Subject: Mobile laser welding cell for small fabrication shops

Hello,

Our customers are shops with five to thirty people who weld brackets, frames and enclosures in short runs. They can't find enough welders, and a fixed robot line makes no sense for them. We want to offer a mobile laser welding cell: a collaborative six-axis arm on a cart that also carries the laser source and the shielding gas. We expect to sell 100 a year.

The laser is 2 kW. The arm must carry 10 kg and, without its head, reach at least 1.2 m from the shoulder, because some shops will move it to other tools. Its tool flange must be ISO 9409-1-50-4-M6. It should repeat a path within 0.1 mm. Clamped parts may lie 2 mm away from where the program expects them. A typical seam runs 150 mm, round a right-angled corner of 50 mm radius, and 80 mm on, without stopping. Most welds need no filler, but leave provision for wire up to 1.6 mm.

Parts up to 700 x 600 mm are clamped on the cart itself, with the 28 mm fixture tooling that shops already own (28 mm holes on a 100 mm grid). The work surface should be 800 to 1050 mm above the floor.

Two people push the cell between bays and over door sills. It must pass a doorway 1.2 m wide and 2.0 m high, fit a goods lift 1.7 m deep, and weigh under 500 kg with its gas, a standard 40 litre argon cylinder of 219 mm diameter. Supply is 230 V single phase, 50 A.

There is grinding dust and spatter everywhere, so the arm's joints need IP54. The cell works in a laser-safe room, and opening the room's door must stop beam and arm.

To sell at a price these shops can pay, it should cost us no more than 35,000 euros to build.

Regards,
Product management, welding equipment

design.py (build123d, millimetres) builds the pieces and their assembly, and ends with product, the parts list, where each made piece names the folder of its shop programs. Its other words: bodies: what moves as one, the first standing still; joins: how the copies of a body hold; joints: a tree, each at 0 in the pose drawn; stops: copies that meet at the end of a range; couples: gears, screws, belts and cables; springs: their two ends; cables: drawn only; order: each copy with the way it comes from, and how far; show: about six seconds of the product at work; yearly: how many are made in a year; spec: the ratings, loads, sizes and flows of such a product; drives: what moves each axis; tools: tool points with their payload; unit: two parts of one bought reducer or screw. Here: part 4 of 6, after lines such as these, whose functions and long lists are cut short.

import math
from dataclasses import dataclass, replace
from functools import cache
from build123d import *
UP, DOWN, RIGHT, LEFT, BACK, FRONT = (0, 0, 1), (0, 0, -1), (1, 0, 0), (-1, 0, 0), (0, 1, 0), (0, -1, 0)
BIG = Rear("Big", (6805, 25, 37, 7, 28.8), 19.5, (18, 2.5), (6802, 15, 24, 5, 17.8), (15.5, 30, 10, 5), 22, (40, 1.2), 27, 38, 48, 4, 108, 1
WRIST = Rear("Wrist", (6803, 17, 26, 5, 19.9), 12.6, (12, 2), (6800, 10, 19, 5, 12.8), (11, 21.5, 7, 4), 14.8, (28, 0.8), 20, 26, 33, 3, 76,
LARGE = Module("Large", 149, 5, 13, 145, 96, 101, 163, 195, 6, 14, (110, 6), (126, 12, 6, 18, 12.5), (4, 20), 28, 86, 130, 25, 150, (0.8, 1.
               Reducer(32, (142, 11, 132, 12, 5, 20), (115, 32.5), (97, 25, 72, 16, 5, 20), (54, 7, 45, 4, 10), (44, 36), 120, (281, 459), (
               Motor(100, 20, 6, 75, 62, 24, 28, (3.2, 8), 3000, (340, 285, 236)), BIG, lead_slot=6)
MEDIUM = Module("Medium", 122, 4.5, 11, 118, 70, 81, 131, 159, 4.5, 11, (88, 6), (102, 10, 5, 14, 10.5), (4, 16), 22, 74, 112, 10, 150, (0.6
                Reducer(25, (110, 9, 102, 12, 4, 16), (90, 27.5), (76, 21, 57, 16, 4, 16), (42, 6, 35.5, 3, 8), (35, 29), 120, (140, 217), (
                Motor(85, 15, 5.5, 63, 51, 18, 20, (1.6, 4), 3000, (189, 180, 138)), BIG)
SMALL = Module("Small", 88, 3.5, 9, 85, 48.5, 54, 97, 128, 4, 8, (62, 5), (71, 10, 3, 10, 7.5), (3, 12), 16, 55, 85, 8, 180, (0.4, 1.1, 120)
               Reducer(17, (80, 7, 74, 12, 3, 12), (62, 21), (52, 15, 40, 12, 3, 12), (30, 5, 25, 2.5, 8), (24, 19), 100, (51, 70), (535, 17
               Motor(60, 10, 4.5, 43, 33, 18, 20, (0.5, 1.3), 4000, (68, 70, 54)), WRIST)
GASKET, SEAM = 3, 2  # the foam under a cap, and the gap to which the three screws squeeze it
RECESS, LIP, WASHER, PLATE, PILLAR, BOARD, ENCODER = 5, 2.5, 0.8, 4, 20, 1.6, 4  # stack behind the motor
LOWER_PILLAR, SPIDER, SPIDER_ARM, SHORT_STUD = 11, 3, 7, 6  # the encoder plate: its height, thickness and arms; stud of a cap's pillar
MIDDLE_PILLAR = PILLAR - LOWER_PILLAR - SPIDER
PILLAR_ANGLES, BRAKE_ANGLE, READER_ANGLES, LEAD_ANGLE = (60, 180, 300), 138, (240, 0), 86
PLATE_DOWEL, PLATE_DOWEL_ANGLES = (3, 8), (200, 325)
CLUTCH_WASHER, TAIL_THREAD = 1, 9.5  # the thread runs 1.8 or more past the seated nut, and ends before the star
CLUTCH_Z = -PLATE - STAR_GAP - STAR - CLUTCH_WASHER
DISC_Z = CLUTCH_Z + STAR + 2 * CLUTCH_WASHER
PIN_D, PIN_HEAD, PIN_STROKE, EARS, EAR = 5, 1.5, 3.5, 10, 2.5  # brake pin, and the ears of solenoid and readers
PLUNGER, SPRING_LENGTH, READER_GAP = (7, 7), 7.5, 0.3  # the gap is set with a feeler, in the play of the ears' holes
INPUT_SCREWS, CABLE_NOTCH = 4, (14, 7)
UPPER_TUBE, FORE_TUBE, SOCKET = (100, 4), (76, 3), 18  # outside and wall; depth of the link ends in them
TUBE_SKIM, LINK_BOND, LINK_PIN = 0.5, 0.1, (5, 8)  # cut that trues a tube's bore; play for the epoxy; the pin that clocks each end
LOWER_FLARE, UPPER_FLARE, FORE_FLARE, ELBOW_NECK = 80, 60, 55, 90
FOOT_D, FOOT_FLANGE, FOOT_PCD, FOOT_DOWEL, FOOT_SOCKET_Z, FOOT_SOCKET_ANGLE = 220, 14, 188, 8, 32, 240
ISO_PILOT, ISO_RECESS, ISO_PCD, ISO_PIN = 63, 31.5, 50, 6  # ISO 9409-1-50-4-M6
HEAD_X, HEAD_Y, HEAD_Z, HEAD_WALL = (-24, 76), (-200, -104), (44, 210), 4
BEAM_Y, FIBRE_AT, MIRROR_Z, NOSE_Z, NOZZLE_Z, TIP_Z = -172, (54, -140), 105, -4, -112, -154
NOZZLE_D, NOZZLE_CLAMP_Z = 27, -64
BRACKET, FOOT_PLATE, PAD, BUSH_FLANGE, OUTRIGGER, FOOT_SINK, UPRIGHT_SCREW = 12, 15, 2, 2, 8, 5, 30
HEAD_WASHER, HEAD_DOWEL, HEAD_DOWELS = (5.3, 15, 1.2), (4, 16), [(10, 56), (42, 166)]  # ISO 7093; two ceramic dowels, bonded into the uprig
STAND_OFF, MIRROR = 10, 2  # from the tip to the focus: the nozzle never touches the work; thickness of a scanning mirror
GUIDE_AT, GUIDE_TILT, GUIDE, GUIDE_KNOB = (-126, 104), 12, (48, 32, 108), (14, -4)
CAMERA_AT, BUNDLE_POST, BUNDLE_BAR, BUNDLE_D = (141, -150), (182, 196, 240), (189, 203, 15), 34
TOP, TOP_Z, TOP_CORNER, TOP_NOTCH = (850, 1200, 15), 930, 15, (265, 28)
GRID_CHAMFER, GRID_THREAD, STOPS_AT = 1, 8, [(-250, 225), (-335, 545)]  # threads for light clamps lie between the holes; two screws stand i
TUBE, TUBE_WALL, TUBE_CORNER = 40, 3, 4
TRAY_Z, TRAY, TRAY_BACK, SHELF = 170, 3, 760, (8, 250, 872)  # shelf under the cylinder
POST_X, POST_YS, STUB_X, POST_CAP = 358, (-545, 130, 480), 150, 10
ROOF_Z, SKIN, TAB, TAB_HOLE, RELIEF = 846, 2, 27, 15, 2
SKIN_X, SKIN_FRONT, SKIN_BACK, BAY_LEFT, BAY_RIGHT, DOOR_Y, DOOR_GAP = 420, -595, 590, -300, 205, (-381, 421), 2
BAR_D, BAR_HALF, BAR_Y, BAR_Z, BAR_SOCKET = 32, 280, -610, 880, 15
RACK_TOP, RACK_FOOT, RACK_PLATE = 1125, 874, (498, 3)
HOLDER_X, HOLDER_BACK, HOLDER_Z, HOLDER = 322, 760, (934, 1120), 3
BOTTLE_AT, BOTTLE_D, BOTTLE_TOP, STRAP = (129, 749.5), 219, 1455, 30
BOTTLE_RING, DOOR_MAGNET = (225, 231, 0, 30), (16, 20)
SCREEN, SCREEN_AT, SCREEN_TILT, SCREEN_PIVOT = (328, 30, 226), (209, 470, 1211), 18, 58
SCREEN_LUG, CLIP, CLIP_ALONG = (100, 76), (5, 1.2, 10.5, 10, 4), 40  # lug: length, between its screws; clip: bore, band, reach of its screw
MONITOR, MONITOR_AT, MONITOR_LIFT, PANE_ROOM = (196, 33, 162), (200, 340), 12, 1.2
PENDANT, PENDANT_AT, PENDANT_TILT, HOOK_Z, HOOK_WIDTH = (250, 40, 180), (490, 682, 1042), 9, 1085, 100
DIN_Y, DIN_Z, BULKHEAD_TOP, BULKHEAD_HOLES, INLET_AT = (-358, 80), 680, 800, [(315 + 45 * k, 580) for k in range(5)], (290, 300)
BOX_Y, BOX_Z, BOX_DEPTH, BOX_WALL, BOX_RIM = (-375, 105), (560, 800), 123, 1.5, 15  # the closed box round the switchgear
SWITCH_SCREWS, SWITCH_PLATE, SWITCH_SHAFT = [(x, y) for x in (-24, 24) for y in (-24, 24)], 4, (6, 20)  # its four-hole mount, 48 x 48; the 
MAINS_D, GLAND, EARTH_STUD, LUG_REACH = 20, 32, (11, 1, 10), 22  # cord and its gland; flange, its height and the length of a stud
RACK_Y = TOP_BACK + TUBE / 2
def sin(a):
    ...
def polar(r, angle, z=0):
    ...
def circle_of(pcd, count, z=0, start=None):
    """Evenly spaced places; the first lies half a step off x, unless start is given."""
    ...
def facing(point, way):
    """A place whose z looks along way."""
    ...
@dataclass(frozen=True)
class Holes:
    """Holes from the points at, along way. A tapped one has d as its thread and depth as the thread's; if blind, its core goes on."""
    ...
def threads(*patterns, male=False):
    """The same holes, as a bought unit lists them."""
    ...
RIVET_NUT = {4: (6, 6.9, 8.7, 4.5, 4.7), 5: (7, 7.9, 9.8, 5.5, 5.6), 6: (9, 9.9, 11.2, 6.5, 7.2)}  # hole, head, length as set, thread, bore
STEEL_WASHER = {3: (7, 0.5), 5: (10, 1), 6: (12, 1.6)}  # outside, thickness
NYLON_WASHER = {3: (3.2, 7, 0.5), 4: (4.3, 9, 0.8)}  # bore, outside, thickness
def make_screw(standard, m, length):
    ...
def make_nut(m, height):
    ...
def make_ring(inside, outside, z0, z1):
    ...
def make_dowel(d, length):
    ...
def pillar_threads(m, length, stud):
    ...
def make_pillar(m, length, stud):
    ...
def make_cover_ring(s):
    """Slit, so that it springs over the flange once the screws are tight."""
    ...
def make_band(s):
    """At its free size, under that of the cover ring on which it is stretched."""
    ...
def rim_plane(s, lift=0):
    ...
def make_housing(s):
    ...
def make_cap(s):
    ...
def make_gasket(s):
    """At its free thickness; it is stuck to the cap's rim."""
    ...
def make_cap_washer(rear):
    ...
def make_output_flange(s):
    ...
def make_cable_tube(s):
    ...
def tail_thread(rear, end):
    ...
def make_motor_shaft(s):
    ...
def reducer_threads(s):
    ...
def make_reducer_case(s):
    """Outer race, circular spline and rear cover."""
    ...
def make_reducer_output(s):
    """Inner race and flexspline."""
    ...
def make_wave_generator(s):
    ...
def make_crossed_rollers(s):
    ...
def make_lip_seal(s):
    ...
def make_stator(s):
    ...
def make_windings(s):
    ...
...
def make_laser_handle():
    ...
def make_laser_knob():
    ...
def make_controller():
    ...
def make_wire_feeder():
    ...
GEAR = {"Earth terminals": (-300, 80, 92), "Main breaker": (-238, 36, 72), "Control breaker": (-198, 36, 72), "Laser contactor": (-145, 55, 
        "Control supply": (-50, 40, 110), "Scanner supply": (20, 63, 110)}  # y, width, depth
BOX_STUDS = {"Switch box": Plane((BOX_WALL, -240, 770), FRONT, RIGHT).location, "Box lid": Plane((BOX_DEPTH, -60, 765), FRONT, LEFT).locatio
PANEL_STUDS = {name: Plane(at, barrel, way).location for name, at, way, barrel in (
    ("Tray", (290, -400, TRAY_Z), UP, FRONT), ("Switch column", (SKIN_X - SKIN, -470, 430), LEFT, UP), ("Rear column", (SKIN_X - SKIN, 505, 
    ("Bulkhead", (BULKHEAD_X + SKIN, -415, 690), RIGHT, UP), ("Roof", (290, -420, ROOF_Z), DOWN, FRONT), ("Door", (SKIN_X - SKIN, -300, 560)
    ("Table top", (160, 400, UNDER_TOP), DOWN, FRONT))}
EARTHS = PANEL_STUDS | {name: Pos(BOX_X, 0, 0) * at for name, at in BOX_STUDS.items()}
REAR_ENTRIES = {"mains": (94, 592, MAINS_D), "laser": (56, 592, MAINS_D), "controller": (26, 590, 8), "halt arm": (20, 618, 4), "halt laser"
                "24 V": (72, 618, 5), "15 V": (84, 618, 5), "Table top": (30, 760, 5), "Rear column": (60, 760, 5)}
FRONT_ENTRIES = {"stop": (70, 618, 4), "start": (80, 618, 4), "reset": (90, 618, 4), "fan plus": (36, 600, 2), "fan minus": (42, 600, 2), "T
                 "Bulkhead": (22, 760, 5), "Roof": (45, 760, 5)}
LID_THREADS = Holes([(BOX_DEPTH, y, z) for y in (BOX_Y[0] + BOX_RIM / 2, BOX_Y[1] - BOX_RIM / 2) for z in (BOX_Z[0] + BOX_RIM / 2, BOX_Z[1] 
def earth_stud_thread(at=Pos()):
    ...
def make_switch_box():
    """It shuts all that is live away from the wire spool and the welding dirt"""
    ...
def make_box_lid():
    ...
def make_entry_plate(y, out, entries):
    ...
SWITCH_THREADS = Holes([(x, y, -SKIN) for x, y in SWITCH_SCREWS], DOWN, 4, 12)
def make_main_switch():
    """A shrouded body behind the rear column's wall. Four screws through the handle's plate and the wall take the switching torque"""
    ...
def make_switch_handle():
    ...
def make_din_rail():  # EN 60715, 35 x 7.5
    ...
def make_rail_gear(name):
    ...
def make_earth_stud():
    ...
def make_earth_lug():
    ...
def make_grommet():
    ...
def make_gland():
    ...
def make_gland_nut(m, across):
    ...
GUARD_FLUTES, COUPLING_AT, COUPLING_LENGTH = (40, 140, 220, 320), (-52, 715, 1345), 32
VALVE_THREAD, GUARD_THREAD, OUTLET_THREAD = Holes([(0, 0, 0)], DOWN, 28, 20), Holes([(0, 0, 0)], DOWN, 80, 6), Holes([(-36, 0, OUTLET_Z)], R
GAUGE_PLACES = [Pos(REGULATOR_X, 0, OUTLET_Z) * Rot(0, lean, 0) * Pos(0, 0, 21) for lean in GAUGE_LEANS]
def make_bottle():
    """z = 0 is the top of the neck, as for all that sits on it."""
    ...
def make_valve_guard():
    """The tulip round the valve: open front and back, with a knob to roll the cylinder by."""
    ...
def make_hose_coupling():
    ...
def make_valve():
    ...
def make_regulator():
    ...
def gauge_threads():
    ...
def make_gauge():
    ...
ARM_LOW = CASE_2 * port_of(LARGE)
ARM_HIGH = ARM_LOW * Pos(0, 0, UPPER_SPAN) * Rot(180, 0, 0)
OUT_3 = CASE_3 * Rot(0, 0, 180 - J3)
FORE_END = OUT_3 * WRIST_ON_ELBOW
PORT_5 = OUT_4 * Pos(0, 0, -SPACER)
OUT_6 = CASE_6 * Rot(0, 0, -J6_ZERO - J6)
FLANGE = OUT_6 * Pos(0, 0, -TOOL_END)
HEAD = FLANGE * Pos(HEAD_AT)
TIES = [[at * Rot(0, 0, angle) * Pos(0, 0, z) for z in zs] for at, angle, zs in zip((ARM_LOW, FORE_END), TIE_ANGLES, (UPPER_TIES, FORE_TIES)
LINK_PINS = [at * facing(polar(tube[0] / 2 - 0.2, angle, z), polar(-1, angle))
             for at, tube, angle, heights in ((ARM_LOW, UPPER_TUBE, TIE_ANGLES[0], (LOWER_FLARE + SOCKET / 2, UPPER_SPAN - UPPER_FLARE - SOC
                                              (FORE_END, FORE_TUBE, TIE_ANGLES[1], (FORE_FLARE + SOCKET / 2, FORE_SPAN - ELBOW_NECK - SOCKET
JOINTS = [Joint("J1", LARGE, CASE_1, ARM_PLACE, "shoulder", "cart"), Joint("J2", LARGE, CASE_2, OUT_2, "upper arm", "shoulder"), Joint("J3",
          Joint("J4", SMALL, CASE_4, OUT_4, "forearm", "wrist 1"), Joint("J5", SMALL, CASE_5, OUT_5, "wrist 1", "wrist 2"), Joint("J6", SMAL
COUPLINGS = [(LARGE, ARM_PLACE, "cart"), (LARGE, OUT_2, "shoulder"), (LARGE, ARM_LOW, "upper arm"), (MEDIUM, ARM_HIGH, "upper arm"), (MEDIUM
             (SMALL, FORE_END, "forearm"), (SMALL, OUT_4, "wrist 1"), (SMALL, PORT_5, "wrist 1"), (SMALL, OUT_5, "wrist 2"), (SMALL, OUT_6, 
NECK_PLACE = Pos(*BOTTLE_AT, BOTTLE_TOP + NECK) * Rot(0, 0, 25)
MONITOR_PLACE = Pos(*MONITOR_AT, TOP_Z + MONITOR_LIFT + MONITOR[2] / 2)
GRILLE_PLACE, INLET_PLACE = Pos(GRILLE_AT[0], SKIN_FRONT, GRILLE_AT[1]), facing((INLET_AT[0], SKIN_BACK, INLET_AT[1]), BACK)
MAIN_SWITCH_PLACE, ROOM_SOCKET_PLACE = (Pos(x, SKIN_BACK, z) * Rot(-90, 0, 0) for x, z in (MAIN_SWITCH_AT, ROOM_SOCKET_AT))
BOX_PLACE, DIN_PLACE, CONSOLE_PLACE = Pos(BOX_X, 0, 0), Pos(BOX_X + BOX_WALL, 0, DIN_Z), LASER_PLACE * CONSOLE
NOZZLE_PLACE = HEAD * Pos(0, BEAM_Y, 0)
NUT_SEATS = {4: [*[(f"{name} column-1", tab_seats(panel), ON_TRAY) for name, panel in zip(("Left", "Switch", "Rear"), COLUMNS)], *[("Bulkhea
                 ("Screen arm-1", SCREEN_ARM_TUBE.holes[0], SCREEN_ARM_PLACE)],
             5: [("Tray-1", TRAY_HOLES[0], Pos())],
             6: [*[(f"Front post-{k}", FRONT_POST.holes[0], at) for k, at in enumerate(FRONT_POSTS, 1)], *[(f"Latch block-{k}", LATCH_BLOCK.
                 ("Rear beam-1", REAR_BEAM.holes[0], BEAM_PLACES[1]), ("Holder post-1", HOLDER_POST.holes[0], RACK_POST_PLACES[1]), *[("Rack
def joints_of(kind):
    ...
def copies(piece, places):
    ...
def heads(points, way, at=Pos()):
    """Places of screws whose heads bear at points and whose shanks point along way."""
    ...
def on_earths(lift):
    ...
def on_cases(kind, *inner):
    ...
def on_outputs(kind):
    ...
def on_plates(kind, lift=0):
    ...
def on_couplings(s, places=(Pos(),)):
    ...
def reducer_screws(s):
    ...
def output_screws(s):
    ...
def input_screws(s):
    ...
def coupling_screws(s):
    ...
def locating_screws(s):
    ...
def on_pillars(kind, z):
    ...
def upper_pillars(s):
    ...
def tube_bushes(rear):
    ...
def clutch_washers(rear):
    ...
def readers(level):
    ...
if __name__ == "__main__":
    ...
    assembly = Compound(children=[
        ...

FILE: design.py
        GRILLE_PLACE * make_fan(),  # Cabinet fan-1
        *copies(make_screw("ISO7380", 4, 10), heads([(x, SKIN_FRONT + SKIN, z) for x, z in GRILLE_SCREWS], FRONT)),  # Grille screw
        INLET_PLACE * make_gland(),  # Mains gland-1
        INLET_PLACE * make_gland_nut(GLAND, 41),  # Gland nut-1
        MAIN_SWITCH_PLACE * make_main_switch(),  # Main switch-1
        MAIN_SWITCH_PLACE * make_switch_handle(),  # Main switch handle-1
        *copies(make_screw("ISO7380", 4, 16), heads([(x, y, SWITCH_PLATE) for x, y in SWITCH_SCREWS], DOWN, MAIN_SWITCH_PLACE)),  # Switch screw
        ROOM_SOCKET_PLACE * make_connector(20, 10, 24, 44),  # Room socket-1
        ROOM_SOCKET_PLACE * make_gland_nut(20, 26),  # Room socket nut-1
        BOX_PLACE * make_switch_box(),  # Switch box-1
        BOX_PLACE * make_entry_plate(BOX_Y[0], -1, FRONT_ENTRIES),  # Front entry plate-1
        BOX_PLACE * make_entry_plate(BOX_Y[1], 1, REAR_ENTRIES),  # Rear entry plate-1
        BOX_PLACE * make_box_lid(),  # Box lid-1
        *copies(make_screw("ISO7380", 4, 12), heads([(BOX_WALL, y, z) for y, z in BOX_SCREWS], LEFT, BOX_PLACE)),  # Box screw
        *copies(make_screw("ISO7380", 5, 10), heads(LID_THREADS.at, LEFT, BOX_PLACE * Pos(BOX_WALL, 0, 0))),  # Box lid screw
        *copies(make_grommet(), [facing((BULKHEAD_X, y, z), RIGHT) for y, z in BULKHEAD_HOLES]),  # Grommet
        *copies(make_earth_stud(), PANEL_STUDS.values()),  # Earth stud
        *copies(make_earth_lug(), on_earths(EARTH_STUD[1])),  # Earth lug
        *copies(make_ring(5.3, 10, 0, 0.6), on_earths(EARTH_STUD[1] + 1)),  # Earth washer
        *copies(make_nut(5, 4.7), on_earths(EARTH_STUD[1] + 1.6)),  # Earth nut
        DIN_PLACE * make_din_rail(),  # Mounting rail-1
        *copies(make_screw("ISO7380", 4, 12), heads([(1, y, 0) for y, _ in DIN_SCREWS], LEFT, DIN_PLACE)),  # Rail screw
        DIN_PLACE * Pos(0, GEAR["Earth terminals"][0], 0) * make_rail_gear("Earth terminals"),  # Earth terminals-1
        DIN_PLACE * Pos(0, GEAR["Main breaker"][0], 0) * make_rail_gear("Main breaker"),  # Main breaker-1
        DIN_PLACE * Pos(0, GEAR["Control breaker"][0], 0) * make_rail_gear("Control breaker"),  # Control breaker-1
        DIN_PLACE * Pos(0, GEAR["Laser contactor"][0], 0) * make_rail_gear("Laser contactor"),  # Laser contactor-1
        DIN_PLACE * Pos(0, GEAR["Safety relay"][0], 0) * make_rail_gear("Safety relay"),  # Safety relay-1
        DIN_PLACE * Pos(0, GEAR["Control supply"][0], 0) * make_rail_gear("Control supply"),  # Control supply-1
        DIN_PLACE * Pos(0, GEAR["Scanner supply"][0], 0) * make_rail_gear("Scanner supply"),  # Scanner supply-1
        LASER_PLACE * make_laser_cabinet(),  # Laser cabinet-1
        LASER_PLACE * make_laser_door(),  # Laser door-1
        LASER_PLACE * make_laser_handle(),  # Laser handle-1
        CONSOLE_PLACE * make_laser_screen(),  # Laser screen-1
        CONSOLE_PLACE * Pos(-134, 92, 0) * make_mushroom(38),  # Laser stop-1
        *copies(make_laser_knob(), [CONSOLE_PLACE * Pos(x, y, 0) for x, y in ((-134, 36), (134, 62))]),  # Laser switch
        *copies(make_screw("ISO4017", 8, 16), heads(LASER_BOLTS, UP, Pos(0, 0, -TRAY))),  # Laser bolt
        CONTROLLER_PLACE * make_controller(),  # Arm controller-1
        FEEDER_PLACE * make_wire_feeder(),  # Wire feeder-1
        *copies(make_screw("ISO4017", 6, 12), heads(UNIT_BOLTS, UP, Pos(0, 0, -TRAY))),  # Unit bolt

        *copies(make_bar_bracket(), [Pos(side * POST_X, POST_YS[0] - TUBE / 2, BAR_Z) * Rot(0, 90 - 90 * side, 0) for side in (-1, 1)]),  # Bar bracket
        Pos(0, BAR_Y, BAR_Z) * Rot(0, 90, 0) * make_push_bar(),  # Push bar-1
        *copies(make_screw("ISO4762", 6, 25), heads([(x, POST_YS[0] - TUBE / 2 - 12, BAR_Z) for x in (-POST_X, POST_X)], BACK)),  # Bar screw
        Pos() * make_table_top(),  # Table top-1
        *copies(make_screw("ISO10642", 10, 25), heads([(x, y, TOP_Z) for x, y in TOP_SCREWS], DOWN)),  # Top screw
        *copies(make_screw("ISO4762", GRID_THREAD, 12), heads([(x, y, TOP_Z) for x, y in STOPS_AT], DOWN)),  # Stop screw
        RACK_POST_PLACES[0] * make_tube(RACK_POST),  # Rack post-1
        RACK_POST_PLACES[1] * make_tube(HOLDER_POST),  # Holder post-1
        RACK_RAIL_PLACE * make_tube(RACK_RAIL),  # Rack rail-1
        *copies(make_rack_plate(), [Pos(x, 0, 0) for x in (-TOP[0] / 2 - RACK_PLATE[1], TOP[0] / 2)]),  # Rack plate
        *copies(make_screw("ISO7380", 6, 12), [p for holes in TOP_HOLES[3:] for p in heads(holes.at, holes.way, Pos(Vector(holes.way) * -RACK_PLATE[1]))]),  # Rack screw
        TRUMPET_PLACE * make_trumpet(),  # Bundle trumpet-1
        *copies(make_screw("ISO7380", 6, 20), heads(TRUMPET_HOLES.at, BACK, TRUMPET_PLACE)),  # Trumpet screw
        Pos(0, 0, HOLDER_Z[0]) * make_folded(HOLDER_PANEL),  # Holder-1
        *copies(make_screw("ISO7380", 6, 16), heads(HOLDER_SCREWS + moved(LUG_HOLES.at, LUG_PLACE), BACK)),  # Holder screw
        SCREEN_ARM_PLACE * make_tube(SCREEN_ARM_TUBE),  # Screen arm-1
        LUG_PLACE * make_screen_lug(),  # Screen lug-1
        CLIP_PLACE * make_cable_clip(CLIP),  # Cable clip-1
        CLIP_PLACE * Pos(CLIP[2], 0, 2 * CLIP[1]) * make_screw("ISO7380", 4, 12),  # Clip screw-1
        SCREEN_HINGE * make_screen_plate(),  # Screen plate-1
        SCREEN_HINGE * make_tilt_fork(),  # Tilt fork-1
        *copies(make_screw("ISO7380", 6, 10), heads(TILT_THREADS.at, FRONT, SCREEN_HINGE * Pos(0, HOLDER, 0))),  # Tilt screw
        SCREEN_PLACE * make_tilt_plate(),  # Tilt plate-1
        SCREEN_PLACE * make_display(SCREEN, 26, SCREEN_THREADS),  # Touch computer-1
        SCREEN_PLACE * make_glass(SCREEN, 26),  # Touch glass-1
        *copies(make_screw("ISO7380", 4, 10), heads(SCREEN_THREADS.at, FRONT, SCREEN_PLACE * Pos(0, HOLDER, 0))),  # Screen screw
        MONITOR_PLACE * make_monitor_foot(),  # Monitor foot-1
        MONITOR_PLACE * make_monitor(),  # Seam monitor-1
        MONITOR_PLACE * make_glass(MONITOR, 14),  # Monitor glass-1
        HOOK_PLACE * make_pendant_hook(),  # Pendant hook-1
        PENDANT_PLACE * make_pendant_back(),  # Pendant back-1
        PENDANT_PLACE * make_pendant_front(),  # Pendant front-1
        PENDANT_PLACE * make_glass(PENDANT, 22, -PENDANT[1] / 2),  # Pendant glass-1
        PENDANT_PLACE * facing((PENDANT_STOP_AT[0], -PENDANT[1] / 2, PENDANT_STOP_AT[1]), FRONT) * make_mushroom(30),  # Pendant stop-1
        *copies(make_screw("ISO7380", 4, 10), heads(PENDANT_THREADS.at, FRONT, PENDANT_PLACE * Pos(0, HOLDER, 0))),  # Pendant screw
        *copies(make_hook_stud(), heads([(HOLDER_SIDE, y, z) for y, z in HOOK_STUDS], RIGHT)),  # Hook stud
        *copies(make_nut(5, 2.5), heads([(HOLDER_SIDE + HOLDER, y, z) for y, z in HOOK_STUDS], LEFT)),  # Hook nut
        NECK_PLACE * make_bottle(),  # Gas cylinder-1
        NECK_PLACE * make_valve(),  # Cylinder valve-1
        NECK_PLACE * make_valve_guard(),  # Valve guard-1
        NECK_PLACE * make_regulator(),  # Regulator-1
        *copies(make_gauge(), [NECK_PLACE * at for at in GAUGE_PLACES]),  # Gauge
        facing(COUPLING_AT, DOWN) * make_hose_coupling(),  # Hose coupling-1
        Pos(BOTTLE_AT[0], RACK_Y + TUBE / 2, RACK_MID_Z - STRAP / 2) * make_cylinder_strap(),  # Cylinder strap-1
        *copies(make_screw("ISO7380", 6, 16), heads(STRAP_SCREWS, FRONT)),  # Strap screw
        ARM_PLACE * make_foot(),  # Foot-1
        ARM_PLACE * FOOT_SOCKET * make_connector(20, 8, 24, 44),  # Foot connector-1
        *copies(make_dowel(FOOT_DOWEL, 24), [Pos(x, y, z - 12) for x, y, z in FOOT_DOWELS]),  # Foot dowel
        *copies(make_screw("ISO4762", 10, 25), heads(FOOT_BOLTS, DOWN, Pos(0, 0, FOOT_FLANGE))),  # Foot bolt
        ARM_LOW * make_shoulder_end(),  # Shoulder end-1
        ARM_LOW * Pos(0, 0, LOWER_FLARE) * make_upper_arm_tube(),  # Upper arm tube-1
        ARM_HIGH * make_elbow_end(),  # Elbow end-1
        OUT_3 * make_elbow(),  # Elbow-1
        FORE_END * Pos(0, 0, FORE_FLARE) * make_forearm_tube(),  # Forearm tube-1
        FORE_END * make_wrist_end(),  # Wrist end-1
        *copies(make_dowel(*LINK_PIN), LINK_PINS),  # Link pin
        *copies(make_cable_tie(UPPER_TUBE), TIES[0]),  # Upper arm tie
        *copies(make_bundle_guide(), TIES[1]),  # Forearm tie
        PORT_5 * make_wrist_spacer(),  # Wrist spacer-1
        OUT_6 * make_tool_end(),  # Tool end-1
        OUT_6 * Pos(0, 0, TOOL_LEDGE) * make_tool_board(),  # Tool board-1
        *copies(make_screw("ISO4762", 2.5, 6), heads(TOOL_BOARD_HOLES.at, DOWN, OUT_6 * Pos(0, 0, BOARD))),  # Tool board screw
        OUT_6 * TOOL_SOCKET * make_connector(8, 9, 12, 14),  # Tool connector-1
        *copies(make_housing(LARGE), on_cases(LARGE)),  # Large housing
        *copies(make_cap(LARGE), on_cases(LARGE)),  # Large cap
        *copies(make_reducer_case(LARGE), on_cases(LARGE)),  # Large reducer case
        *copies(make_crossed_rollers(LARGE), on_cases(LARGE)),  # Large crossed rollers
        *copies(make_lip_seal(LARGE), on_cases(LARGE)),  # Large lip seal
        *copies(make_wave_generator(LARGE), on_cases(LARGE)),  # Large wave generator
        *copies(make_motor_shaft(LARGE), on_cases(LARGE)),  # Large motor shaft
        *copies(make_stator(LARGE), on_cases(LARGE)),  # Large stator
        *copies(make_windings(LARGE), on_cases(LARGE)),  # Large windings
        *copies(make_rotor(LARGE), on_cases(LARGE)),  # Large rotor
        *copies(make_gasket(LARGE), on_cases(LARGE, lambda s: rim_plane(s, SEAM - GASKET).location)),  # Large gasket
        *copies(make_reducer_output(LARGE), on_outputs(LARGE)),  # Large flexspline
        *copies(make_output_flange(LARGE), on_outputs(LARGE)),  # Large output flange
        *copies(make_cable_tube(LARGE), on_outputs(LARGE)),  # Large cable tube
        *copies(make_cover_ring(LARGE), on_couplings(LARGE)),  # Large cover ring
        *copies(make_band(LARGE), on_couplings(LARGE)),  # Large band
        *reducer_screws(LARGE),  # Large reducer screw
        *output_screws(LARGE),  # Large output screw
        *input_screws(LARGE),  # Large input screw
        *coupling_screws(LARGE),  # Large coupling screw
        *locating_screws(LARGE),  # Large locating screw
        *upper_pillars(LARGE),  # Large cap pillar
        *copies(make_disc_spring(LARGE), on_plates(LARGE, DISC_Z)),  # Large disc spring
        *copies(make_housing(MEDIUM), on_cases(MEDIUM)),  # Medium housing
        *copies(make_cap(MEDIUM), on_cases(MEDIUM)),  # Medium cap
        *copies(make_reducer_case(MEDIUM), on_cases(MEDIUM)),  # Medium reducer case
        *copies(make_crossed_rollers(MEDIUM), on_cases(MEDIUM)),  # Medium crossed rollers
        *copies(make_lip_seal(MEDIUM), on_cases(MEDIUM)),  # Medium lip seal
        *copies(make_wave_generator(MEDIUM), on_cases(MEDIUM)),  # Medium wave generator
        *copies(make_motor_shaft(MEDIUM), on_cases(MEDIUM)),  # Medium motor shaft
        *copies(make_stator(MEDIUM), on_cases(MEDIUM)),  # Medium stator
        *copies(make_windings(MEDIUM), on_cases(MEDIUM)),  # Medium windings
        *copies(make_rotor(MEDIUM), on_cases(MEDIUM)),  # Medium rotor
        *copies(make_gasket(MEDIUM), on_cases(MEDIUM, lambda s: rim_plane(s, SEAM - GASKET).location)),  # Medium gasket
        *copies(make_reducer_output(MEDIUM), on_outputs(MEDIUM)),  # Medium flexspline
        *copies(make_output_flange(MEDIUM), on_outputs(MEDIUM)),  # Medium output flange
        *copies(make_cable_tube(MEDIUM), on_outputs(MEDIUM)),  # Medium cable tube
        *copies(make_cover_ring(MEDIUM), on_couplings(MEDIUM)),  # Medium cover ring
        *copies(make_band(MEDIUM), on_couplings(MEDIUM)),  # Medium band
        *reducer_screws(MEDIUM),  # Medium reducer screw
        *output_screws(MEDIUM),  # Medium output screw
        *input_screws(MEDIUM),  # Medium input screw
        *coupling_screws(MEDIUM),  # Medium coupling screw
        *locating_screws(MEDIUM),  # Medium locating screw
        *upper_pillars(MEDIUM),  # Medium cap pillar
        *copies(make_disc_spring(MEDIUM), on_plates(MEDIUM, DISC_Z)),  # Medium disc spring
        *copies(make_housing(SMALL), on_cases(SMALL)),  # Small housing
        *copies(make_cap(SMALL), on_cases(SMALL)),  # Small cap
        *copies(make_reducer_case(SMALL), on_cases(SMALL)),  # Small reducer case
        *copies(make_crossed_rollers(SMALL), on_cases(SMALL)),  # Small crossed rollers
        *copies(make_lip_seal(SMALL), on_cases(SMALL)),  # Small lip seal
        *copies(make_wave_generator(SMALL), on_cases(SMALL)),  # Small wave generator
        *copies(make_motor_shaft(SMALL), on_cases(SMALL)),  # Small motor shaft
        *copies(make_stator(SMALL), on_cases(SMALL)),  # Small stator
        *copies(make_windings(SMALL), on_cases(SMALL)),  # Small windings
        *copies(make_rotor(SMALL), on_cases(SMALL)),  # Small rotor
        *copies(make_gasket(SMALL), on_cases(SMALL, lambda s: rim_plane(s, SEAM - GASKET).location)),  # Small gasket
        *copies(make_reducer_output(SMALL), on_outputs(SMALL)),  # Small flexspline
        *copies(make_output_flange(SMALL), on_outputs(SMALL)),  # Small output flange
        *copies(make_cable_tube(SMALL), on_outputs(SMALL)),  # Small cable tube
        *copies(make_cover_ring(SMALL), on_couplings(SMALL)),  # Small cover ring
        *copies(make_band(SMALL), on_couplings(SMALL)),  # Small band
        *reducer_screws(SMALL),  # Small reducer screw
        *output_screws(SMALL),  # Small output screw
        *input_screws(SMALL),  # Small input screw
        *coupling_screws(SMALL),  # Small coupling screw
        *locating_screws(SMALL),  # Small locating screw
        *upper_pillars(SMALL),  # Small cap pillar
        *copies(make_disc_spring(SMALL), on_plates(SMALL, DISC_Z)),  # Small disc spring
        *copies(make_bearing_inner(BIG.bearing), on_cases(BIG, lambda s: Pos(0, 0, s.bearing_z))),  # Big bearing inner
        *copies(make_bearing_outer(BIG.bearing), on_cases(BIG, lambda s: Pos(0, 0, s.bearing_z))),  # Big bearing outer
        *copies(make_wave_washer(BIG), on_cases(BIG, lambda s: Pos(0, 0, s.lip - WASHER))),  # Big wave washer
        *copies(make_brake_star(BIG), on_plates(BIG, CLUTCH_Z + CLUTCH_WASHER)),  # Big brake star
        *clutch_washers(BIG),  # Big clutch washer
        *copies(make_brake_plate(BIG), on_plates(BIG)),  # Big brake plate
        *copies(make_motor_ring(BIG), on_plates(BIG)),  # Big motor ring
        *copies(make_output_ring(BIG), on_plates(BIG)),  # Big output ring
        *copies(make_driver_board(BIG), on_plates(BIG, PILLAR)),  # Big driver board
        *copies(make_motor_plug(BIG), [at * Pos(polar(BIG.lead_hole[0], LEAD_ANGLE)) for at in on_plates(BIG)]),  # Big motor plug
        *copies(make_encoder_plate(BIG), on_plates(BIG, LOWER_PILLAR)),  # Big encoder plate
        *copies(make_bearing_inner(BIG.tube_bearing), on_plates(BIG, LOWER_PILLAR)),  # Big tube bearing inner
        *copies(make_bearing_outer(BIG.tube_bearing), on_plates(BIG, LOWER_PILLAR)),  # Big tube bearing outer
        *tube_bushes(BIG),  # Big tube bush
        *copies(make_pillar(BIG.pillar_m, LOWER_PILLAR, PLATE + 2 * BIG.pillar_m), on_pillars(BIG, lambda s: s.plate_top)),  # Big pillar
        *copies(make_pillar(BIG.pillar_m, MIDDLE_PILLAR, SPIDER + SHORT_STUD), on_pillars(BIG, lambda s: s.board_z - MIDDLE_PILLAR)),  # Big board pillar
        *copies(make_cap_washer(BIG), on_pillars(BIG, lambda s: s.boss_z + 2)),  # Big cap washer
        *copies(make_screw("ISO7380", BIG.pillar_m, 8), on_pillars(BIG, lambda s: s.boss_z + 2 + NYLON_WASHER[s.rear.pillar_m][2])),  # Big cap screw
        *copies(make_bearing_inner(WRIST.bearing), on_cases(WRIST, lambda s: Pos(0, 0, s.bearing_z))),  # Wrist bearing inner
        *copies(make_bearing_outer(WRIST.bearing), on_cases(WRIST, lambda s: Pos(0, 0, s.bearing_z))),  # Wrist bearing outer
        *copies(make_wave_washer(WRIST), on_cases(WRIST, lambda s: Pos(0, 0, s.lip - WASHER))),  # Wrist wave washer
        *copies(make_brake_star(WRIST), on_plates(WRIST, CLUTCH_Z + CLUTCH_WASHER)),  # Wrist brake star
        *clutch_washers(WRIST),  # Wrist clutch washer
        *copies(make_brake_plate(WRIST), on_plates(WRIST)),  # Wrist brake plate
        *copies(make_motor_ring(WRIST), on_plates(WRIST)),  # Wrist motor ring
        *copies(make_output_ring(WRIST), on_plates(WRIST)),  # Wrist output ring
        *copies(make_driver_board(WRIST), on_plates(WRIST, PILLAR)),  # Wrist driver board
        *copies(make_motor_plug(WRIST), [at * Pos(polar(WRIST.lead_hole[0], LEAD_ANGLE)) for at in on_plates(WRIST)]),  # Wrist motor plug
        *copies(make_encoder_plate(WRIST), on_plates(WRIST, LOWER_PILLAR)),  # Wrist encoder plate
        *copies(make_bearing_inner(WRIST.tube_bearing), on_plates(WRIST, LOWER_PILLAR)),  # Wrist tube bearing inner
        *copies(make_bearing_outer(WRIST.tube_bearing), on_plates(WRIST, LOWER_PILLAR)),  # Wrist tube bearing outer
        *tube_bushes(WRIST),  # Wrist tube bush
        *copies(make_pillar(WRIST.pillar_m, LOWER_PILLAR, PLATE + 2 * WRIST.pillar_m), on_pillars(WRIST, lambda s: s.plate_top)),  # Wrist pillar
        *copies(make_pillar(WRIST.pillar_m, MIDDLE_PILLAR, SPIDER + SHORT_STUD), on_pillars(WRIST, lambda s: s.board_z - MIDDLE_PILLAR)),  # Wrist board pillar
        *copies(make_cap_washer(WRIST), on_pillars(WRIST, lambda s: s.boss_z + 2)),  # Wrist cap washer
        *copies(make_screw("ISO7380", WRIST.pillar_m, 8), on_pillars(WRIST, lambda s: s.boss_z + 2 + NYLON_WASHER[s.rear.pillar_m][2])),  # Wrist cap screw
        *copies(make_dowel(*PLATE_DOWEL), [j.plate * Pos(polar(j.size.rear.dowel_radius, a, -PLATE_DOWEL[1])) for j in JOINTS for a in PLATE_DOWEL_ANGLES]),  # Plate dowel
        *copies(make_brake_pin(), [j.brake for j in JOINTS]),  # Brake pin
        *copies(make_plunger(), [j.brake for j in JOINTS]),  # Brake plunger
        *copies(make_solenoid(), [j.brake for j in JOINTS]),  # Brake solenoid
        *copies(make_plunger_spring(), [j.brake * Pos(0, 0, PIN_HEAD + PLUNGER[1]) for j in JOINTS]),  # Brake spring
        *readers(1),  # Motor reader
        *readers(2),  # Output reader
        *copies(make_screw("ISO4762", 2.5, 6), [p for j in JOINTS for p in heads(ear_places(j.size.rear), DOWN, j.plate * Pos(0, 0, EAR))]),  # Ear screw
        FLANGE * make_bracket_foot(),  # Bracket foot-1
        FLANGE * Pos(polar(ISO_PCD / 2, 90, -8)) * make_dowel(ISO_PIN, 14),  # Flange dowel-1
        *copies(make_screw("ISO4762", 6, 20), heads(circle_of(ISO_PCD, 4, BRACKET_UNDER), UP, FLANGE)),  # Flange screw
        HEAD * make_bracket_upright(),  # Bracket upright-1
        *copies(make_screw("ISO4762", 6, UPRIGHT_SCREW), heads(UPRIGHT_EDGE_HOLES.at, UP, HEAD * Pos(0, 0, -FOOT_PLATE))),  # Upright screw
        HEAD * make_insulating_pad(),  # Insulating pad-1
        *copies(make_insulating_bush(), heads(UPRIGHT_FACE_HOLES[0].at, FRONT, HEAD)),  # Insulating bush
        *copies(make_ring(*HEAD_WASHER[:2], 0, HEAD_WASHER[2]), heads(UPRIGHT_FACE_HOLES[0].at, FRONT, HEAD * Pos(0, BUSH_FLANGE, 0))),  # Head washer
        *copies(make_screw("ISO4762", 5, 25), heads(UPRIGHT_FACE_HOLES[0].at, FRONT, HEAD * Pos(0, BUSH_FLANGE + HEAD_WASHER[2], 0))),  # Head screw
        *copies(make_dowel(*HEAD_DOWEL), heads([(x, HEAD_Y[1] - 6, z) for x, z in HEAD_DOWELS], FRONT, HEAD)),  # Head dowel
        HEAD * make_head_body(),  # Head body-1
        HEAD * make_head_screen(),  # Head screen-1
        HEAD * Pos(*FIBRE_AT, HEAD_Z[1]) * make_socket_collar(),  # Socket collar-1
        HEAD * Pos(*FIBRE_AT, HEAD_Z[1]) * make_fibre_socket(),  # Fibre socket-1
        HEAD * Pos(*FIBRE_AT, HEAD_Z[1]) * make_collimator(),  # Collimator-1
        HEAD * Pos(*FIBRE_AT, MIRROR_Z) * make_fixed_mirror(),  # Fixed mirror-1
        *copies(make_scanner(MIRROR_Z - HEAD_Z[0] - HEAD_WALL), [HEAD * Pos(FIBRE_AT[0], BEAM_Y - MIRROR * sin(45), MIRROR_Z), HEAD * Pos(-MIRROR * sin(45), BEAM_Y + 1, MIRROR_Z) * Rot(90, 0, 0)]),  # Scanner
        NOZZLE_PLACE * Pos(0, 0, HEAD_Z[0] + HEAD_WALL) * make_focus_lens(),  # Focus lens-1
        NOZZLE_PLACE * make_glass_drawer(),  # Glass drawer-1
        NOZZLE_PLACE * make_cover_glass(),  # Cover glass-1
        *copies(make_drawer_knob(), [NOZZLE_PLACE * facing((x, -NOSE / 2 - 3, sum(DRAWER[1:]) / 2), FRONT) for x in (-18, 18)]),  # Drawer knob
        HEAD * make_camera_arm(),  # Camera arm-1
        HEAD * Pos(*CAMERA_AT, 0) * make_camera(),  # Camera-1
        NOZZLE_PLACE * make_nozzle_tube(),  # Nozzle tube-1
        NOZZLE_PLACE * make_nozzle_tip(),  # Nozzle tip-1
        NOZZLE_PLACE * Pos(0, 0, NOZZLE_CLAMP_Z) * make_nozzle_clamp(),  # Nozzle clamp-1
        *copies(make_screw("ISO4762", 4, 14), heads(CLAMP_HOLES[0].at, BACK, NOZZLE_PLACE * Pos(0, 0, NOZZLE_CLAMP_Z))),  # Clamp screw
        HEAD * make_outrigger(),  # Outrigger-1
        *copies(make_screw("ISO4762", 5, 16), heads(OUTRIGGER_HOLES[0].at, FRONT, HEAD)),  # Outrigger screw
        HEAD * SENSOR_PLACE * make_seam_sensor(),  # Seam sensor-1
        HEAD * GUIDE_PLACE * make_wire_guide(),  # Wire guide-1
        *copies(make_wire_nipple(), [p for end in GUIDE_ENDS for p in heads(end.at, end.way, HEAD * GUIDE_PLACE)]),  # Wire nipple
        HEAD * GUIDE_PLACE * Pos(0, -GUIDE[1] / 2, 0) * make_ring(*LINER, -LINER_LENGTH / 2, LINER_LENGTH / 2),  # Guide liner-1
        *copies(make_knob_screw(6, 40, 24, 14), heads(GUIDE_KNOB_HOLE.at, BACK, HEAD * GUIDE_PLACE)),  # Guide knob
        HEAD * make_bundle_arm(),  # Bundle arm-1
        *copies(make_screw("ISO4762", 5, 25), heads(BUNDLE_HOLES[0].at, FRONT, HEAD)),  # Bundle arm screw
        HEAD * Pos(BUNDLE_CLAMP_AT) * make_bundle_clamp(),  # Bundle clamp-1
        *copies(make_screw("ISO4762", 6, 20), heads([(BUNDLE_POST[0], *BUNDLE_CLAMP_AT[1:])], RIGHT, HEAD)),  # Bundle clamp screw
        *copies(make_screw("ISO4762", 5, 20), heads(PINCH_HOLE.at, DOWN, HEAD * Pos(BUNDLE_CLAMP_AT))),  # Pinch screw
    ])


# ---- The product: pieces, links, joins and order of assembly
def made(name, material, finish, **more):
    return {name: {"folder": name.lower().replace(" ", "_"), "material": material, "finish": finish, **more}}


def bought(name, what, material=None, finish=None, grams=None, **more):
    return {name: {key: value for key, value in {"bought": what, "material": material, "finish": finish, "grams": grams, **more}.items() if value is not None}}


def screws(table):
    return {name: {"bought": f"{standard} M{m}x{length}", "finish": "blackened steel"} for name, (standard, m, length) in table.items()}


def unit(what, *parts):
    """The parts of one bought unit: (name, material, finish, grams) or with their threads."""
    return {name: bought(name, what, material, finish, grams, threads=rest[0] if rest else None)[name] for name, material, finish, grams, *rest in parts}

def stud(m, length, fine=0):
    return threads(Holes([(0, 0, 0)], DOWN, m, length, fine=fine), male=True)


def named(name, first, last=None):
    return [f"{name}-{k}" for k in range(first, (last or first) + 1)]


ORANGE, BLACK_PAINT, BLACK_ANODISED, BLACK_PLASTIC = "#ff7d0a paint", "#1b1b1d paint", "#18181a anodised aluminium", "#1a1a1c plastic"
STEEL, SHEET, ALLOY, CAST = "mild steel S235", "steel DC01", "aluminium 6061-T6", "aluminium A356"


def module_pieces(s):
    n, r, m, (bolt, long) = s.name, s.reducer, s.motor, s.bolts[2:4]
    output_threads, input_threads = reducer_threads(s)
    motor = f"{m.d} x {m.stack}, bore {m.bore}, 48 V, {m.torque[0]} N m at {m.rpm} rpm, {m.torque[1]} N m peak"
    return (made(f"{n} housing", CAST, ORANGE) | made(f"{n} cap", "PC-ABS", BLACK_PLASTIC) | made(f"{n} gasket", "foam", "grey rubber") | made(f"{n} output flange", "aluminium 7075-T6", BLACK_ANODISED)
            | made(f"{n} cable tube", ALLOY, "aluminium") | made(f"{n} motor shaft", "aluminium 7075-T6", "aluminium", threads=threads(tail_thread(s.rear, s.shaft_end), male=True)) | made(f"{n} cover ring", "PA12", BLACK_PLASTIC, flexible=True) | made(f"{n} band", "rubber EPDM", "black rubber")
            | unit(f"strain wave reducer, high-torque hollow unit {r.size} with crossed roller bearing, {r.ratio} to 1, {r.torque[0]} N m average, {r.torque[1]} N m peak",
                   (f"{n} reducer case", "alloy steel", "grey steel", r.grams[0]), (f"{n} flexspline", "alloy steel", "bright steel", r.grams[1], threads(output_threads)),
                   (f"{n} wave generator", "alloy steel", "bright steel", r.grams[2], threads(input_threads)), (f"{n} crossed rollers", "bearing steel", "bright steel", r.grams[3]), (f"{n} lip seal", "rubber NBR", "black rubber", r.grams[4]))
            | unit(f"frameless torque motor stator {motor}", (f"{n} stator", "laminated silicon steel", "steel", m.grams[0]), (f"{n} windings", "copper, potted", "copper", m.grams[1]))
            | bought(f"{n} rotor", f"frameless torque motor rotor {motor}", "steel ring with neodymium magnets", "nickel", m.grams[2])
            | bought(f"{n} cap pillar", f"hexagon standoff M{s.rear.pillar_m} x {s.upper_pillar}, male and female", "steel", "nickel", threads=pillar_threads(s.rear.pillar_m, s.upper_pillar, SHORT_STUD))
            | bought(f"{n} coupling screw", f"hexagon screw M{bolt} x {long}, 8.8, with captive washer, ISO 10644", "steel", "blackened steel", threads=stud(bolt, long - STEEL_WASHER[bolt][1]))
            | bought(f"{n} disc spring", f"disc spring {s.rear.tail + 0.4} x {s.rear.clutch[0] - 4} x {s.disc_spring[0]}, free {s.disc_spring[1]}, {s.disc_spring[2]} N at a fitted height of {s.rear.clutch[1]}", "spring steel", "blackened steel", flexible=True)
            | screws({f"{n} reducer screw": ("ISO4762", *r.flange[4:]), f"{n} output screw": ("ISO4762", *r.output[4:]), f"{n} input screw": ("ISO4762", *r.input[3:]),
                      f"{n} locating screw": ("ISO4026", *s.locator)}))


def rear_pieces(rear):
    n, m = rear.name, rear.pillar_m
    return (made(f"{n} brake star", "spring steel", "steel") | made(f"{n} brake plate", "aluminium 5052-H32", "aluminium") | made(f"{n} driver board", "FR4", "green")
            | bought(f"{n} bearing inner", f"BEARING {rear.bearing[0]}") | bought(f"{n} bearing outer", f"BEARING {rear.bearing[0]}")
            | bought(f"{n} wave washer", f"wave washer for a bearing of {rear.bearing[2]}, fitted height {WASHER}, free 2", "spring steel", "blackened steel", flexible=True)
            | made(f"{n} clutch washer", "phosphor bronze", "bronze") | made(f"{n} encoder plate", "aluminium 5052-H32", "aluminium")
            | bought(f"{n} tube bearing inner", f"BEARING {rear.tube_bearing[0]}") | bought(f"{n} tube bearing outer", f"BEARING {rear.tube_bearing[0]}")
            | bought(f"{n} motor ring", f"magnetic encoder ring {rear.ring_d}, absolute, two tracks, with a hub M{rear.tail} x 1", "steel", "black magnetic rim on steel", threads=threads(replace(tail_thread(rear, ENCODER), depth=ENCODER - DISC_Z - rear.clutch[1])))
            | bought(f"{n} output ring", f"magnetic encoder ring {rear.ring_d}, absolute, two tracks, bore H6", "steel", "black magnetic rim on steel")
            | bought(f"{n} cap washer", f"NYLON M{m}")
            | bought(f"{n} tube bush", f"rubber cable bush for a tube of {rear.tube[0]}", "rubber NBR", "grey rubber")
            | bought(f"{n} motor plug", f"blind-mate motor plug, 3 poles, 48 V {rear.motor_plug[3]} A, for a hole of {rear.lead_hole[1]}", "PA6", "yellow plastic")
            | bought(f"{n} pillar", f"hexagon standoff M{m} x {LOWER_PILLAR}, male and female", "steel", "nickel", threads=pillar_threads(m, LOWER_PILLAR, PLATE + 2 * m))
            | bought(f"{n} board pillar", f"hexagon standoff M{m} x {MIDDLE_PILLAR}, male and female", "steel", "nickel", threads=pillar_threads(m, MIDDLE_PILLAR, SPIDER + SHORT_STUD))
            | screws({f"{n} cap screw": ("ISO7380", m, 8)}))


def cell_pieces():
    pieces = {}
    for name in ("Left rail", "Right rail", "Front rail", "Rear rail", "Cross rail", "Castor pad", "Tray", "Front post", "Post", "Long rail", "Short rail", "Beam", "Rear beam", "Stub", "Post cap", "Latch block",
                 "Rack post", "Holder post", "Rack rail", "Rack plate", "Holder", "Screen arm", "Screen lug", "Screen plate", "Pendant hook", "Cylinder ring"):
        pieces |= made(name, STEEL, BLACK_PAINT)
    for name in ("Left column", "Switch column", "Rear column", "Bulkhead", "Door", "Left lid", "Roof"):
        pieces |= made(name, SHEET, BLACK_PAINT)
    for name in ("Shoulder end", "Upper arm tube", "Elbow end", "Forearm tube", "Wrist end", "Wrist spacer"):
        pieces |= made(name, ALLOY, ORANGE)
    for name in ("Bracket foot", "Bracket upright", "Bundle arm", "Nozzle clamp", "Push bar"):
        pieces |= made(name, ALLOY, "aluminium")
    for name in ("Foot", "Tool end", "Outrigger", "Bar bracket"):
        pieces |= made(name, ALLOY, BLACK_ANODISED)
    for m, (hole, _, length, engaged, _) in RIVET_NUT.items():
        pieces |= bought(f"Rivet nut M{m}", f"flush rivet nut M{m} for a hole of {hole} in sheet to 3 mm, as set", "steel", "zinc steel", threads=threads(Holes([(0, 0, -length)], UP, m, engaged)))
    thread = lambda m, z0, z1: threads(Holes([(0, 0, z0)], UP, m, z1 - z0), male=True)
    return (pieces | made("Table top", "structural steel S355", "blackened steel") | made("Elbow", CAST, ORANGE) | made("Tool board", "FR4", "green") | made("Insulating pad", "phenolic laminate", "brown plastic")
            | made("Brake pin", "phosphor bronze", "bronze", threads=thread(3, PIN_HEAD + 1.5, PIN_HEAD + 5)) | made("Wire guide", ALLOY, "#e87d12 anodised aluminium", threads=threads(*GUIDE_ENDS))
            | made("Wire nipple", "brass C360", "brass", threads=thread(10, -8, -3)) | made("Nozzle tip", "copper", "copper", threads=thread(20, NOZZLE_Z + 3, NOZZLE_Z + 9))
            | made("Nozzle tube", ALLOY, "aluminium", threads=thread(20, NOSE_Z + 3, NOSE_Z + 9) + threads(NOZZLE_THREAD))
            | unit("swivel castor with brake, 100 x 38 polyurethane, plate 92 x 92, 250 kg", ("Castor plate", "steel", BLACK_PAINT, 420), ("Castor fork", "steel", BLACK_PAINT, 520), ("Castor hub", "PA6", BLACK_PLASTIC, 130), ("Castor tyre", "polyurethane", "#e67a0a plastic", 190))
            | unit("fibre laser welding source 2000 W, 230 V 36 A, air cooled, with key, stop with two spare contacts, robot interface (two-channel enable, start, ready) and gas valve", ("Laser cabinet", "steel", "#202022 paint", 57000, threads(LASER_THREADS)), ("Laser door", "steel", "#202022 paint", 1800),
                   ("Laser handle", "aluminium", "#c8230f paint", 150), ("Laser screen", "glass", "#3a3f46 plastic", 250), ("Laser stop", "PC", "#d0201a plastic", 40), ("Laser switch", "steel", "chrome", 40))
            | unit("oscillating laser welding head for robots, 2 kW, QBH with interlock, two scanning mirrors 15 V 3 A, with camera", ("Head body", "aluminium", "#dcdcdc anodised aluminium", 1250, threads(HEAD_THREADS, NOSE_THREAD)), ("Head screen", "glass", "#eef2f0 plastic", 30),
                   ("Socket collar", "aluminium", "#10a050 anodised aluminium", 35), ("Fibre socket", "stainless steel", "stainless steel", 260), ("Collimator", "aluminium", "aluminium", 70), ("Fixed mirror", "fused silica", "chrome", 25),
                   ("Scanner", "steel", "steel", 80), ("Focus lens", "fused silica", "clear", 6), ("Glass drawer", "aluminium", "#10a050 anodised aluminium", 45), ("Cover glass", "fused silica", "clear", 2),
                   ("Drawer knob", "stainless steel", "stainless steel", 7), ("Camera arm", "aluminium", "#dcdcdc anodised aluminium", 140), ("Camera", "aluminium", BLACK_ANODISED, 260))
            | unit("tubular pull solenoid 24 V 1.5 W, 13 x 17, stroke 3.5, with return spring", ("Brake solenoid", "steel", "white plastic", 11), ("Brake plunger", "steel", "steel", 2, threads(PLUNGER_THREAD)), ("Brake spring", "spring steel", "steel", 0.1))
            | unit("touch screen computer 13.3 inch, 24 V 25 W, VESA 100", ("Touch computer", "aluminium", BLACK_PAINT, 2400, threads(SCREEN_THREADS)), ("Touch glass", "glass", "#2c3c40 plastic", 190))
            | unit("torque hinge 5 N m with a VESA 100 face, tilts 0 to 30 degrees", ("Tilt fork", "aluminium", BLACK_PAINT, 150, threads(TILT_THREADS)), ("Tilt plate", "aluminium", BLACK_PAINT, 150))
            | unit("crosshair monitor 8 inch, 12 V 6 W, on a foot with a torque hinge", ("Monitor foot", "zinc", BLACK_PAINT, 480), ("Seam monitor", "ABS", BLACK_PLASTIC, 750), ("Monitor glass", "glass", "#9db8cf plastic", 90))
            | unit("teach pendant with stop and enabling switch, 24 V 10 W", ("Pendant back", "PC-ABS", BLACK_PLASTIC, 800, threads(PENDANT_THREADS)), ("Pendant front", "PC-ABS", "#ff8a0a plastic", 300), ("Pendant glass", "glass", "#c9cbcd plastic", 150), ("Pendant stop", "PC", "#d0201a plastic", 30))
            | bought("Gas cylinder", "argon cylinder 40 l, 150 bar", "steel", "#a4a4a4 paint", 58000, threads=threads(VALVE_THREAD) + threads(GUARD_THREAD, male=True))
            | bought("Cylinder valve", "cylinder valve for argon", "brass", "chrome", 900, threads=threads(VALVE_THREAD, OUTLET_THREAD, male=True)) | bought("Valve guard", "tulip for a cylinder's neck", "PA6", "#0b8fe0 plastic", 800, threads=threads(GUARD_THREAD))
            | bought("Regulator", "argon regulator 200 bar, 0 to 25 l/min", "brass", BLACK_PAINT, 700, threads=threads(OUTLET_THREAD, *gauge_threads())) | bought("Gauge", "pressure gauge 40, M10", "steel", "chrome", 70, threads=stud(10, 8))
            | unit("emergency stop switch 22 mm, 32 mm head, twist release", ("Stop button", "steel", "chrome", 25, stud(22, 12)), ("Stop mushroom", "PC", "#d0201a plastic", 12))
            | bought("Push button", "push button 22 mm, metal", "steel", "chrome", 25, threads=stud(22, 12))
            | bought("Upper arm tie", "cable tie 9 x 500, nylon", "PA6", BLACK_PLASTIC, 7, flexible=True) | bought("Forearm tie", "cable tie 9 x 300 with a guide ring of 38, nylon", "PA6", BLACK_PLASTIC, 9, flexible=True)
            | unit("filter fan 24 V 5 W, 156 x 156", ("Filter grille", "ABS", "#d8d8d8 plastic", 160, threads(GRILLE_THREADS)), ("Cabinet fan", "PBT", BLACK_PLASTIC, 250))
            | bought("Contact block", "contact block with ring nut for a 22 mm button, two contacts 24 V 2 A", "PA6", "grey plastic", 40, threads=threads(CONTACT_THREAD))
            | bought("Door latch", "wing knob latch with captive screw M6", "zinc", BLACK_PAINT, 60, threads=stud(6, 14)) | bought("Guide knob", "knurled knob screw M6 x 40", "stainless steel", "stainless steel", 45, threads=stud(6, 40))
            | bought("Mains gland", "cable gland M32 x 1.5, cable 11 to 21 mm, nylon", "PA6", BLACK_PLASTIC, 32, threads=stud(GLAND, 9)) | bought("Gland nut", "lock nut for a gland M32", "PA6", BLACK_PLASTIC, 6, threads=threads(Holes([(0, 0, -SKIN)], DOWN, GLAND, 7)))
            | unit("steel terminal box IP54, 480 x 240 x 123, with a bare earth stud M5 and two rubber entry plates", ("Switch box", "steel", "light grey paint", 3000, threads(LID_THREADS) + earth_stud_thread(BOX_STUDS["Switch box"])),
                   ("Front entry plate", "rubber EPDM", "black rubber", 120), ("Rear entry plate", "rubber EPDM", "black rubber", 120))
            | bought("Box lid", "screw-on lid with a seal and a bare earth stud M5, for the terminal box 480 x 240", "steel", "light grey paint", 1350, threads=earth_stud_thread(BOX_STUDS["Box lid"]))
            | bought("Main switch", "main switch 230 V 63 A, 2 poles and earth terminal, shrouded, four-hole mount 48 x 48 with brass inserts M4", "PA6", "grey plastic", 380, threads=threads(SWITCH_THREADS))
            | bought("Main switch handle", "red rotary handle on a four-hole plate, for a main switch, takes a padlock", "PA6", "#d0201a plastic", 70)
            | bought("Room socket", "circular connector M20 with plug, 4 pins, 24 V 2 A", "brass", "nickel", 70, threads=stud(20, 10)) | bought("Room socket nut", "lock nut M20 x 1.5", "brass", "nickel", 12, threads=threads(Holes([(0, 0, -SKIN)], DOWN, 20, 7)))
            | bought("Door magnet", "deep pot magnet {} x {}, 125 N".format(*DOOR_MAGNET), "steel", "zinc steel", 30)
            | bought("Cylinder strap", "gas cylinder strap 30 wide with cam buckle and end plates, for 200 to 250", "polyester webbing", "black fabric", 190)
            | bought("Earth stud", "earthing weld stud M5 x 10 with a flange of 11, copper plated", "steel", "copper", threads=earth_stud_thread())
            | made("Hook stud", "stainless steel 303", "stainless steel", threads=thread(5, -HOOK_STUD[4], -1.5)) | bought("Hook nut", "ISO4035 M5")
            | bought("Cable clip", "nylon P-clip 5 mm, 10 wide, M4, black", "PA6", BLACK_PLASTIC, 0.6, flexible=True) | bought("Insulating bush", "insulating shoulder bush for M5, 6.4 x 11.5, flange 15 x 2, glass epoxy", "glass epoxy laminate", "#b9c48a plastic", 1)
            | bought("Strain clip", "rubber-lined P-clip DIN 3016, 33 x 25, M6", "steel", "zinc steel", 45) | bought("Bundle trumpet", "sliding trumpet guide for a hose package of 34, throat 40, on a foot", "PA6", BLACK_PLASTIC, 130)
            | bought("Guide liner", f"wire liner {LINER[1]} x {LINER[0]}, cut to {LINER_LENGTH}", "PTFE", "white plastic", 2) | bought("Hose coupling", "quick coupling with its plug, for gas hoses of 10 and 8", "brass", "blackened steel", 45)
            | bought("Head washer", "large washer ISO 7093 for M5", "steel", "zinc steel", 1.4) | bought("Head dowel", "zirconia dowel pin {} x {}".format(*HEAD_DOWEL), "ceramic", "white plastic", 1.2)
            | bought("Earth lug", "ring terminal for 10 mm2 and M5", "copper", "tin", 5) | bought("Earth washer", "toothed lock washer DIN 6798 for M5", "spring steel", "zinc steel", 0.3) | bought("Earth nut", "ISO4032 M5")
            | bought("Grommet", "rubber grommet for a hole of 30", "rubber EPDM", "black rubber", 4) | bought("Mounting rail", f"top-hat rail 35 x 7.5, {DIN_Y[1] - DIN_Y[0]} long", "steel", "zinc steel", 150)
            | bought("Main breaker", "circuit breaker with 30 mA residual current trip, 2 poles, 230 V 50 A, clips on a rail", "PA6", "light grey plastic", 240)
            | bought("Control breaker", "circuit breaker 2 poles, 230 V 10 A, clips on a rail", "PA6", "light grey plastic", 220) | bought("Earth terminals", "earth terminal block, 16 ways for 10 mm2, clips on a rail and earths it by its metal foot", "PA6", "#7fbf2a plastic", 260)
            | bought("Laser contactor", "contactor 230 V 50 A, coil 24 V, clips on a rail", "PA6", "grey plastic", 600)
            | bought("Safety relay", "safety relay 24 V with four two-channel inputs, clips on a rail", "PC", "yellow plastic", 200) | bought("Control supply", "power supply 230 V to 24 V 5 A and 12 V 2 A, clips on a rail", "aluminium", "aluminium", 600)
            | bought("Scanner supply", "power supply 230 V to +15 V and -15 V 3 A, clips on a rail", "aluminium", "aluminium", 700)
            | bought("Arm controller", "robot controller, 230 V in, 48 V 24 A out, braking resistor, CAN, Ethernet for seam tracking, two-channel stop input and stop output", "steel", "dark grey paint", 15000, threads=threads(CONTROLLER_THREADS))
            | bought("Wire feeder", "wire feeder 24 V 60 W for 0.8 to 1.6 mm, with spool", "steel", "dark grey paint", 16000, threads=threads(FEEDER_THREADS))
            | bought("Foot connector", "circular connector M20 with plug, 48 V 30 A and CAN", "brass", "nickel", 70, threads=stud(20, 8)) | bought("Tool connector", "circular connector M8 x 1 with cap and crimped leads, 8 pins, 24 V 1 A", "brass", "nickel", 9, threads=stud(8, 9, 1))
            | bought("Seam sensor", "laser seam tracking sensor 24 V 5 W, with Ethernet", "aluminium", BLACK_ANODISED, 420, threads=threads(SENSOR_THREADS)) | bought("Bundle clamp", "slit conduit clamp for 34 mm, with brass inserts M6 and M5", "PA6", BLACK_PLASTIC, 45, threads=threads(BUNDLE_CLAMP_THREAD, PINCH_THREAD))
            | bought("Motor reader", "read head for an absolute magnetic ring, 17 bit, 5 V", "PBT", BLACK_PLASTIC, 2) | bought("Output reader", "read head for an absolute magnetic ring, 19 bit, 5 V", "PBT", BLACK_PLASTIC, 3)
            | bought("Link pin", "ISO2338 {}x{}".format(*LINK_PIN)) | bought("Plate dowel", "ISO2338 {}x{}".format(*PLATE_DOWEL)) | bought("Door pin", "ISO2338 5x6") | bought("Foot dowel", f"ISO2338 {FOOT_DOWEL}x24") | bought("Flange dowel", f"ISO2338 {ISO_PIN}x14")
            | screws({"Castor screw": ("ISO4017", 8, 12), "Panel screw": ("ISO7380", 5, 12), "Lid screw": ("ISO7380", 4, 12), "Bulkhead screw": ("ISO7380", 4, 12), "Grille screw": ("ISO7380", 4, 10), "Rail screw": ("ISO7380", 4, 12), "Box screw": ("ISO7380", 4, 12), "Box lid screw": ("ISO7380", 5, 10), "Clip screw": ("ISO7380", 4, 12),
                      "Switch screw": ("ISO7380", 4, 16), "Trumpet screw": ("ISO7380", 6, 20), "Strain clip screw": ("ISO7380", 6, 20), "Pinch screw": ("ISO4762", 5, 20), "Stop screw": ("ISO4762", GRID_THREAD, 12),
                      "Laser bolt": ("ISO4017", 8, 16), "Unit bolt": ("ISO4017", 6, 12), "Bar screw": ("ISO4762", 6, 25), "Top screw": ("ISO10642", 10, 25), "Rack screw": ("ISO7380", 6, 12), "Holder screw": ("ISO7380", 6, 16),
                      "Tilt screw": ("ISO7380", 6, 10), "Screen screw": ("ISO7380", 4, 10), "Pendant screw": ("ISO7380", 4, 10), "Strap screw": ("ISO7380", 6, 16), "Foot bolt": ("ISO4762", 10, 25), "Tool board screw": ("ISO4762", 2.5, 6),
                      "Ear screw": ("ISO4762", 2.5, 6), "Flange screw": ("ISO4762", 6, 20), "Upright screw": ("ISO4762", 6, UPRIGHT_SCREW), "Head screw": ("ISO4762", 5, 25), "Clamp screw": ("ISO4762", 4, 14),
                      "Outrigger screw": ("ISO4762", 5, 16), "Bundle arm screw": ("ISO4762", 5, 25), "Bundle clamp screw": ("ISO4762", 6, 20)}))


def parts(j, *roles):
    """The copies that play these roles in a joint."""
    s = j.size
    counts = {"reducer screw": s.reducer.flange[3], "output screw": s.reducer.output[3], "input screw": INPUT_SCREWS, "cap pillar": 3, "pillar": 3, "board pillar": 3, "cap washer": 3, "cap screw": 3, "tube bush": 2,
              "clutch washer": 2, "Plate dowel": 2, "Ear screw": 6}
    shared = ("brake star", "brake plate", "driver board", "bearing inner", "bearing outer", "wave washer", "motor ring", "output ring", "tube bush", "motor plug", "pillar", "cap washer", "cap screw",
              "clutch washer", "encoder plate", "tube bearing inner", "tube bearing outer", "board pillar")
    found = []
    for role in roles:
        kind = None if role[0].isupper() else s.rear if role in shared else s
        k, count = [other.name for other in joints_of(kind)].index(j.name), counts.get(role, 1)
        found += named(f"{kind.name} {role}" if kind else role, k * count + 1, (k + 1) * count)
    return found


def coupling_parts(index, *roles):
    s = COUPLINGS[index][0]
    k = sum(size is s for size, _, _ in COUPLINGS[:index])
    return [name for role in roles for count in [s.bolts[1] if role == "coupling screw" else 1] for name in named(f"{s.name} {role}", k * count + 1, (k + 1) * count)]


def point(at, *p):
    return [round(v, 3) for v in (at * Pos(*p)).position]


def way_of(at, way):
    return [round(v, 6) for v in (at * Pos(way)).position - at.position]


def put(names, way=None, travel=30, at=Pos(), **more):
    return {"put": [names] if isinstance(names, str) else names, **({"from": way_of(at, way), "travel": travel} if way else {}), **more}


def group(name, *steps):
    return {"group": name, "steps": list(steps)}


def rivet_nut_sets():
    """(piece, the nuts of one pattern, the way they come from)"""
    for m, seats in NUT_SEATS.items():
        done = 0
        for piece, holes, at in seats:
            yield piece, named(f"Rivet nut M{m}", done + 1, done + len(holes.at)), way_of(at, -Vector(holes.way))
            done += len(holes.at)


def nut_steps(*pieces):
    return [put(nuts, way, 20) for piece, nuts, way in rivet_nut_sets() if piece in pieces]


def earth_steps(panel):
    return [put(f"Earth {part}-{list(EARTHS).index(panel) + 1}", UP, 20, EARTHS[panel]) for part in ("stud", "lug", "washer", "nut") if part != "stud" or panel in PANEL_STUDS]


PENDANT_UNIT = ["Pendant back-1", "Pendant front-1", "Pendant glass-1", "Pendant stop-1"]
HEAD_UNIT = ["Head body-1", "Head screen-1", "Socket collar-1", "Fibre socket-1", "Collimator-1", "Fixed mirror-1", "Scanner-1", "Scanner-2", "Focus lens-1", "Glass drawer-1", "Cover glass-1", "Drawer knob-1", "Drawer knob-2", "Camera arm-1", "Camera-1"]
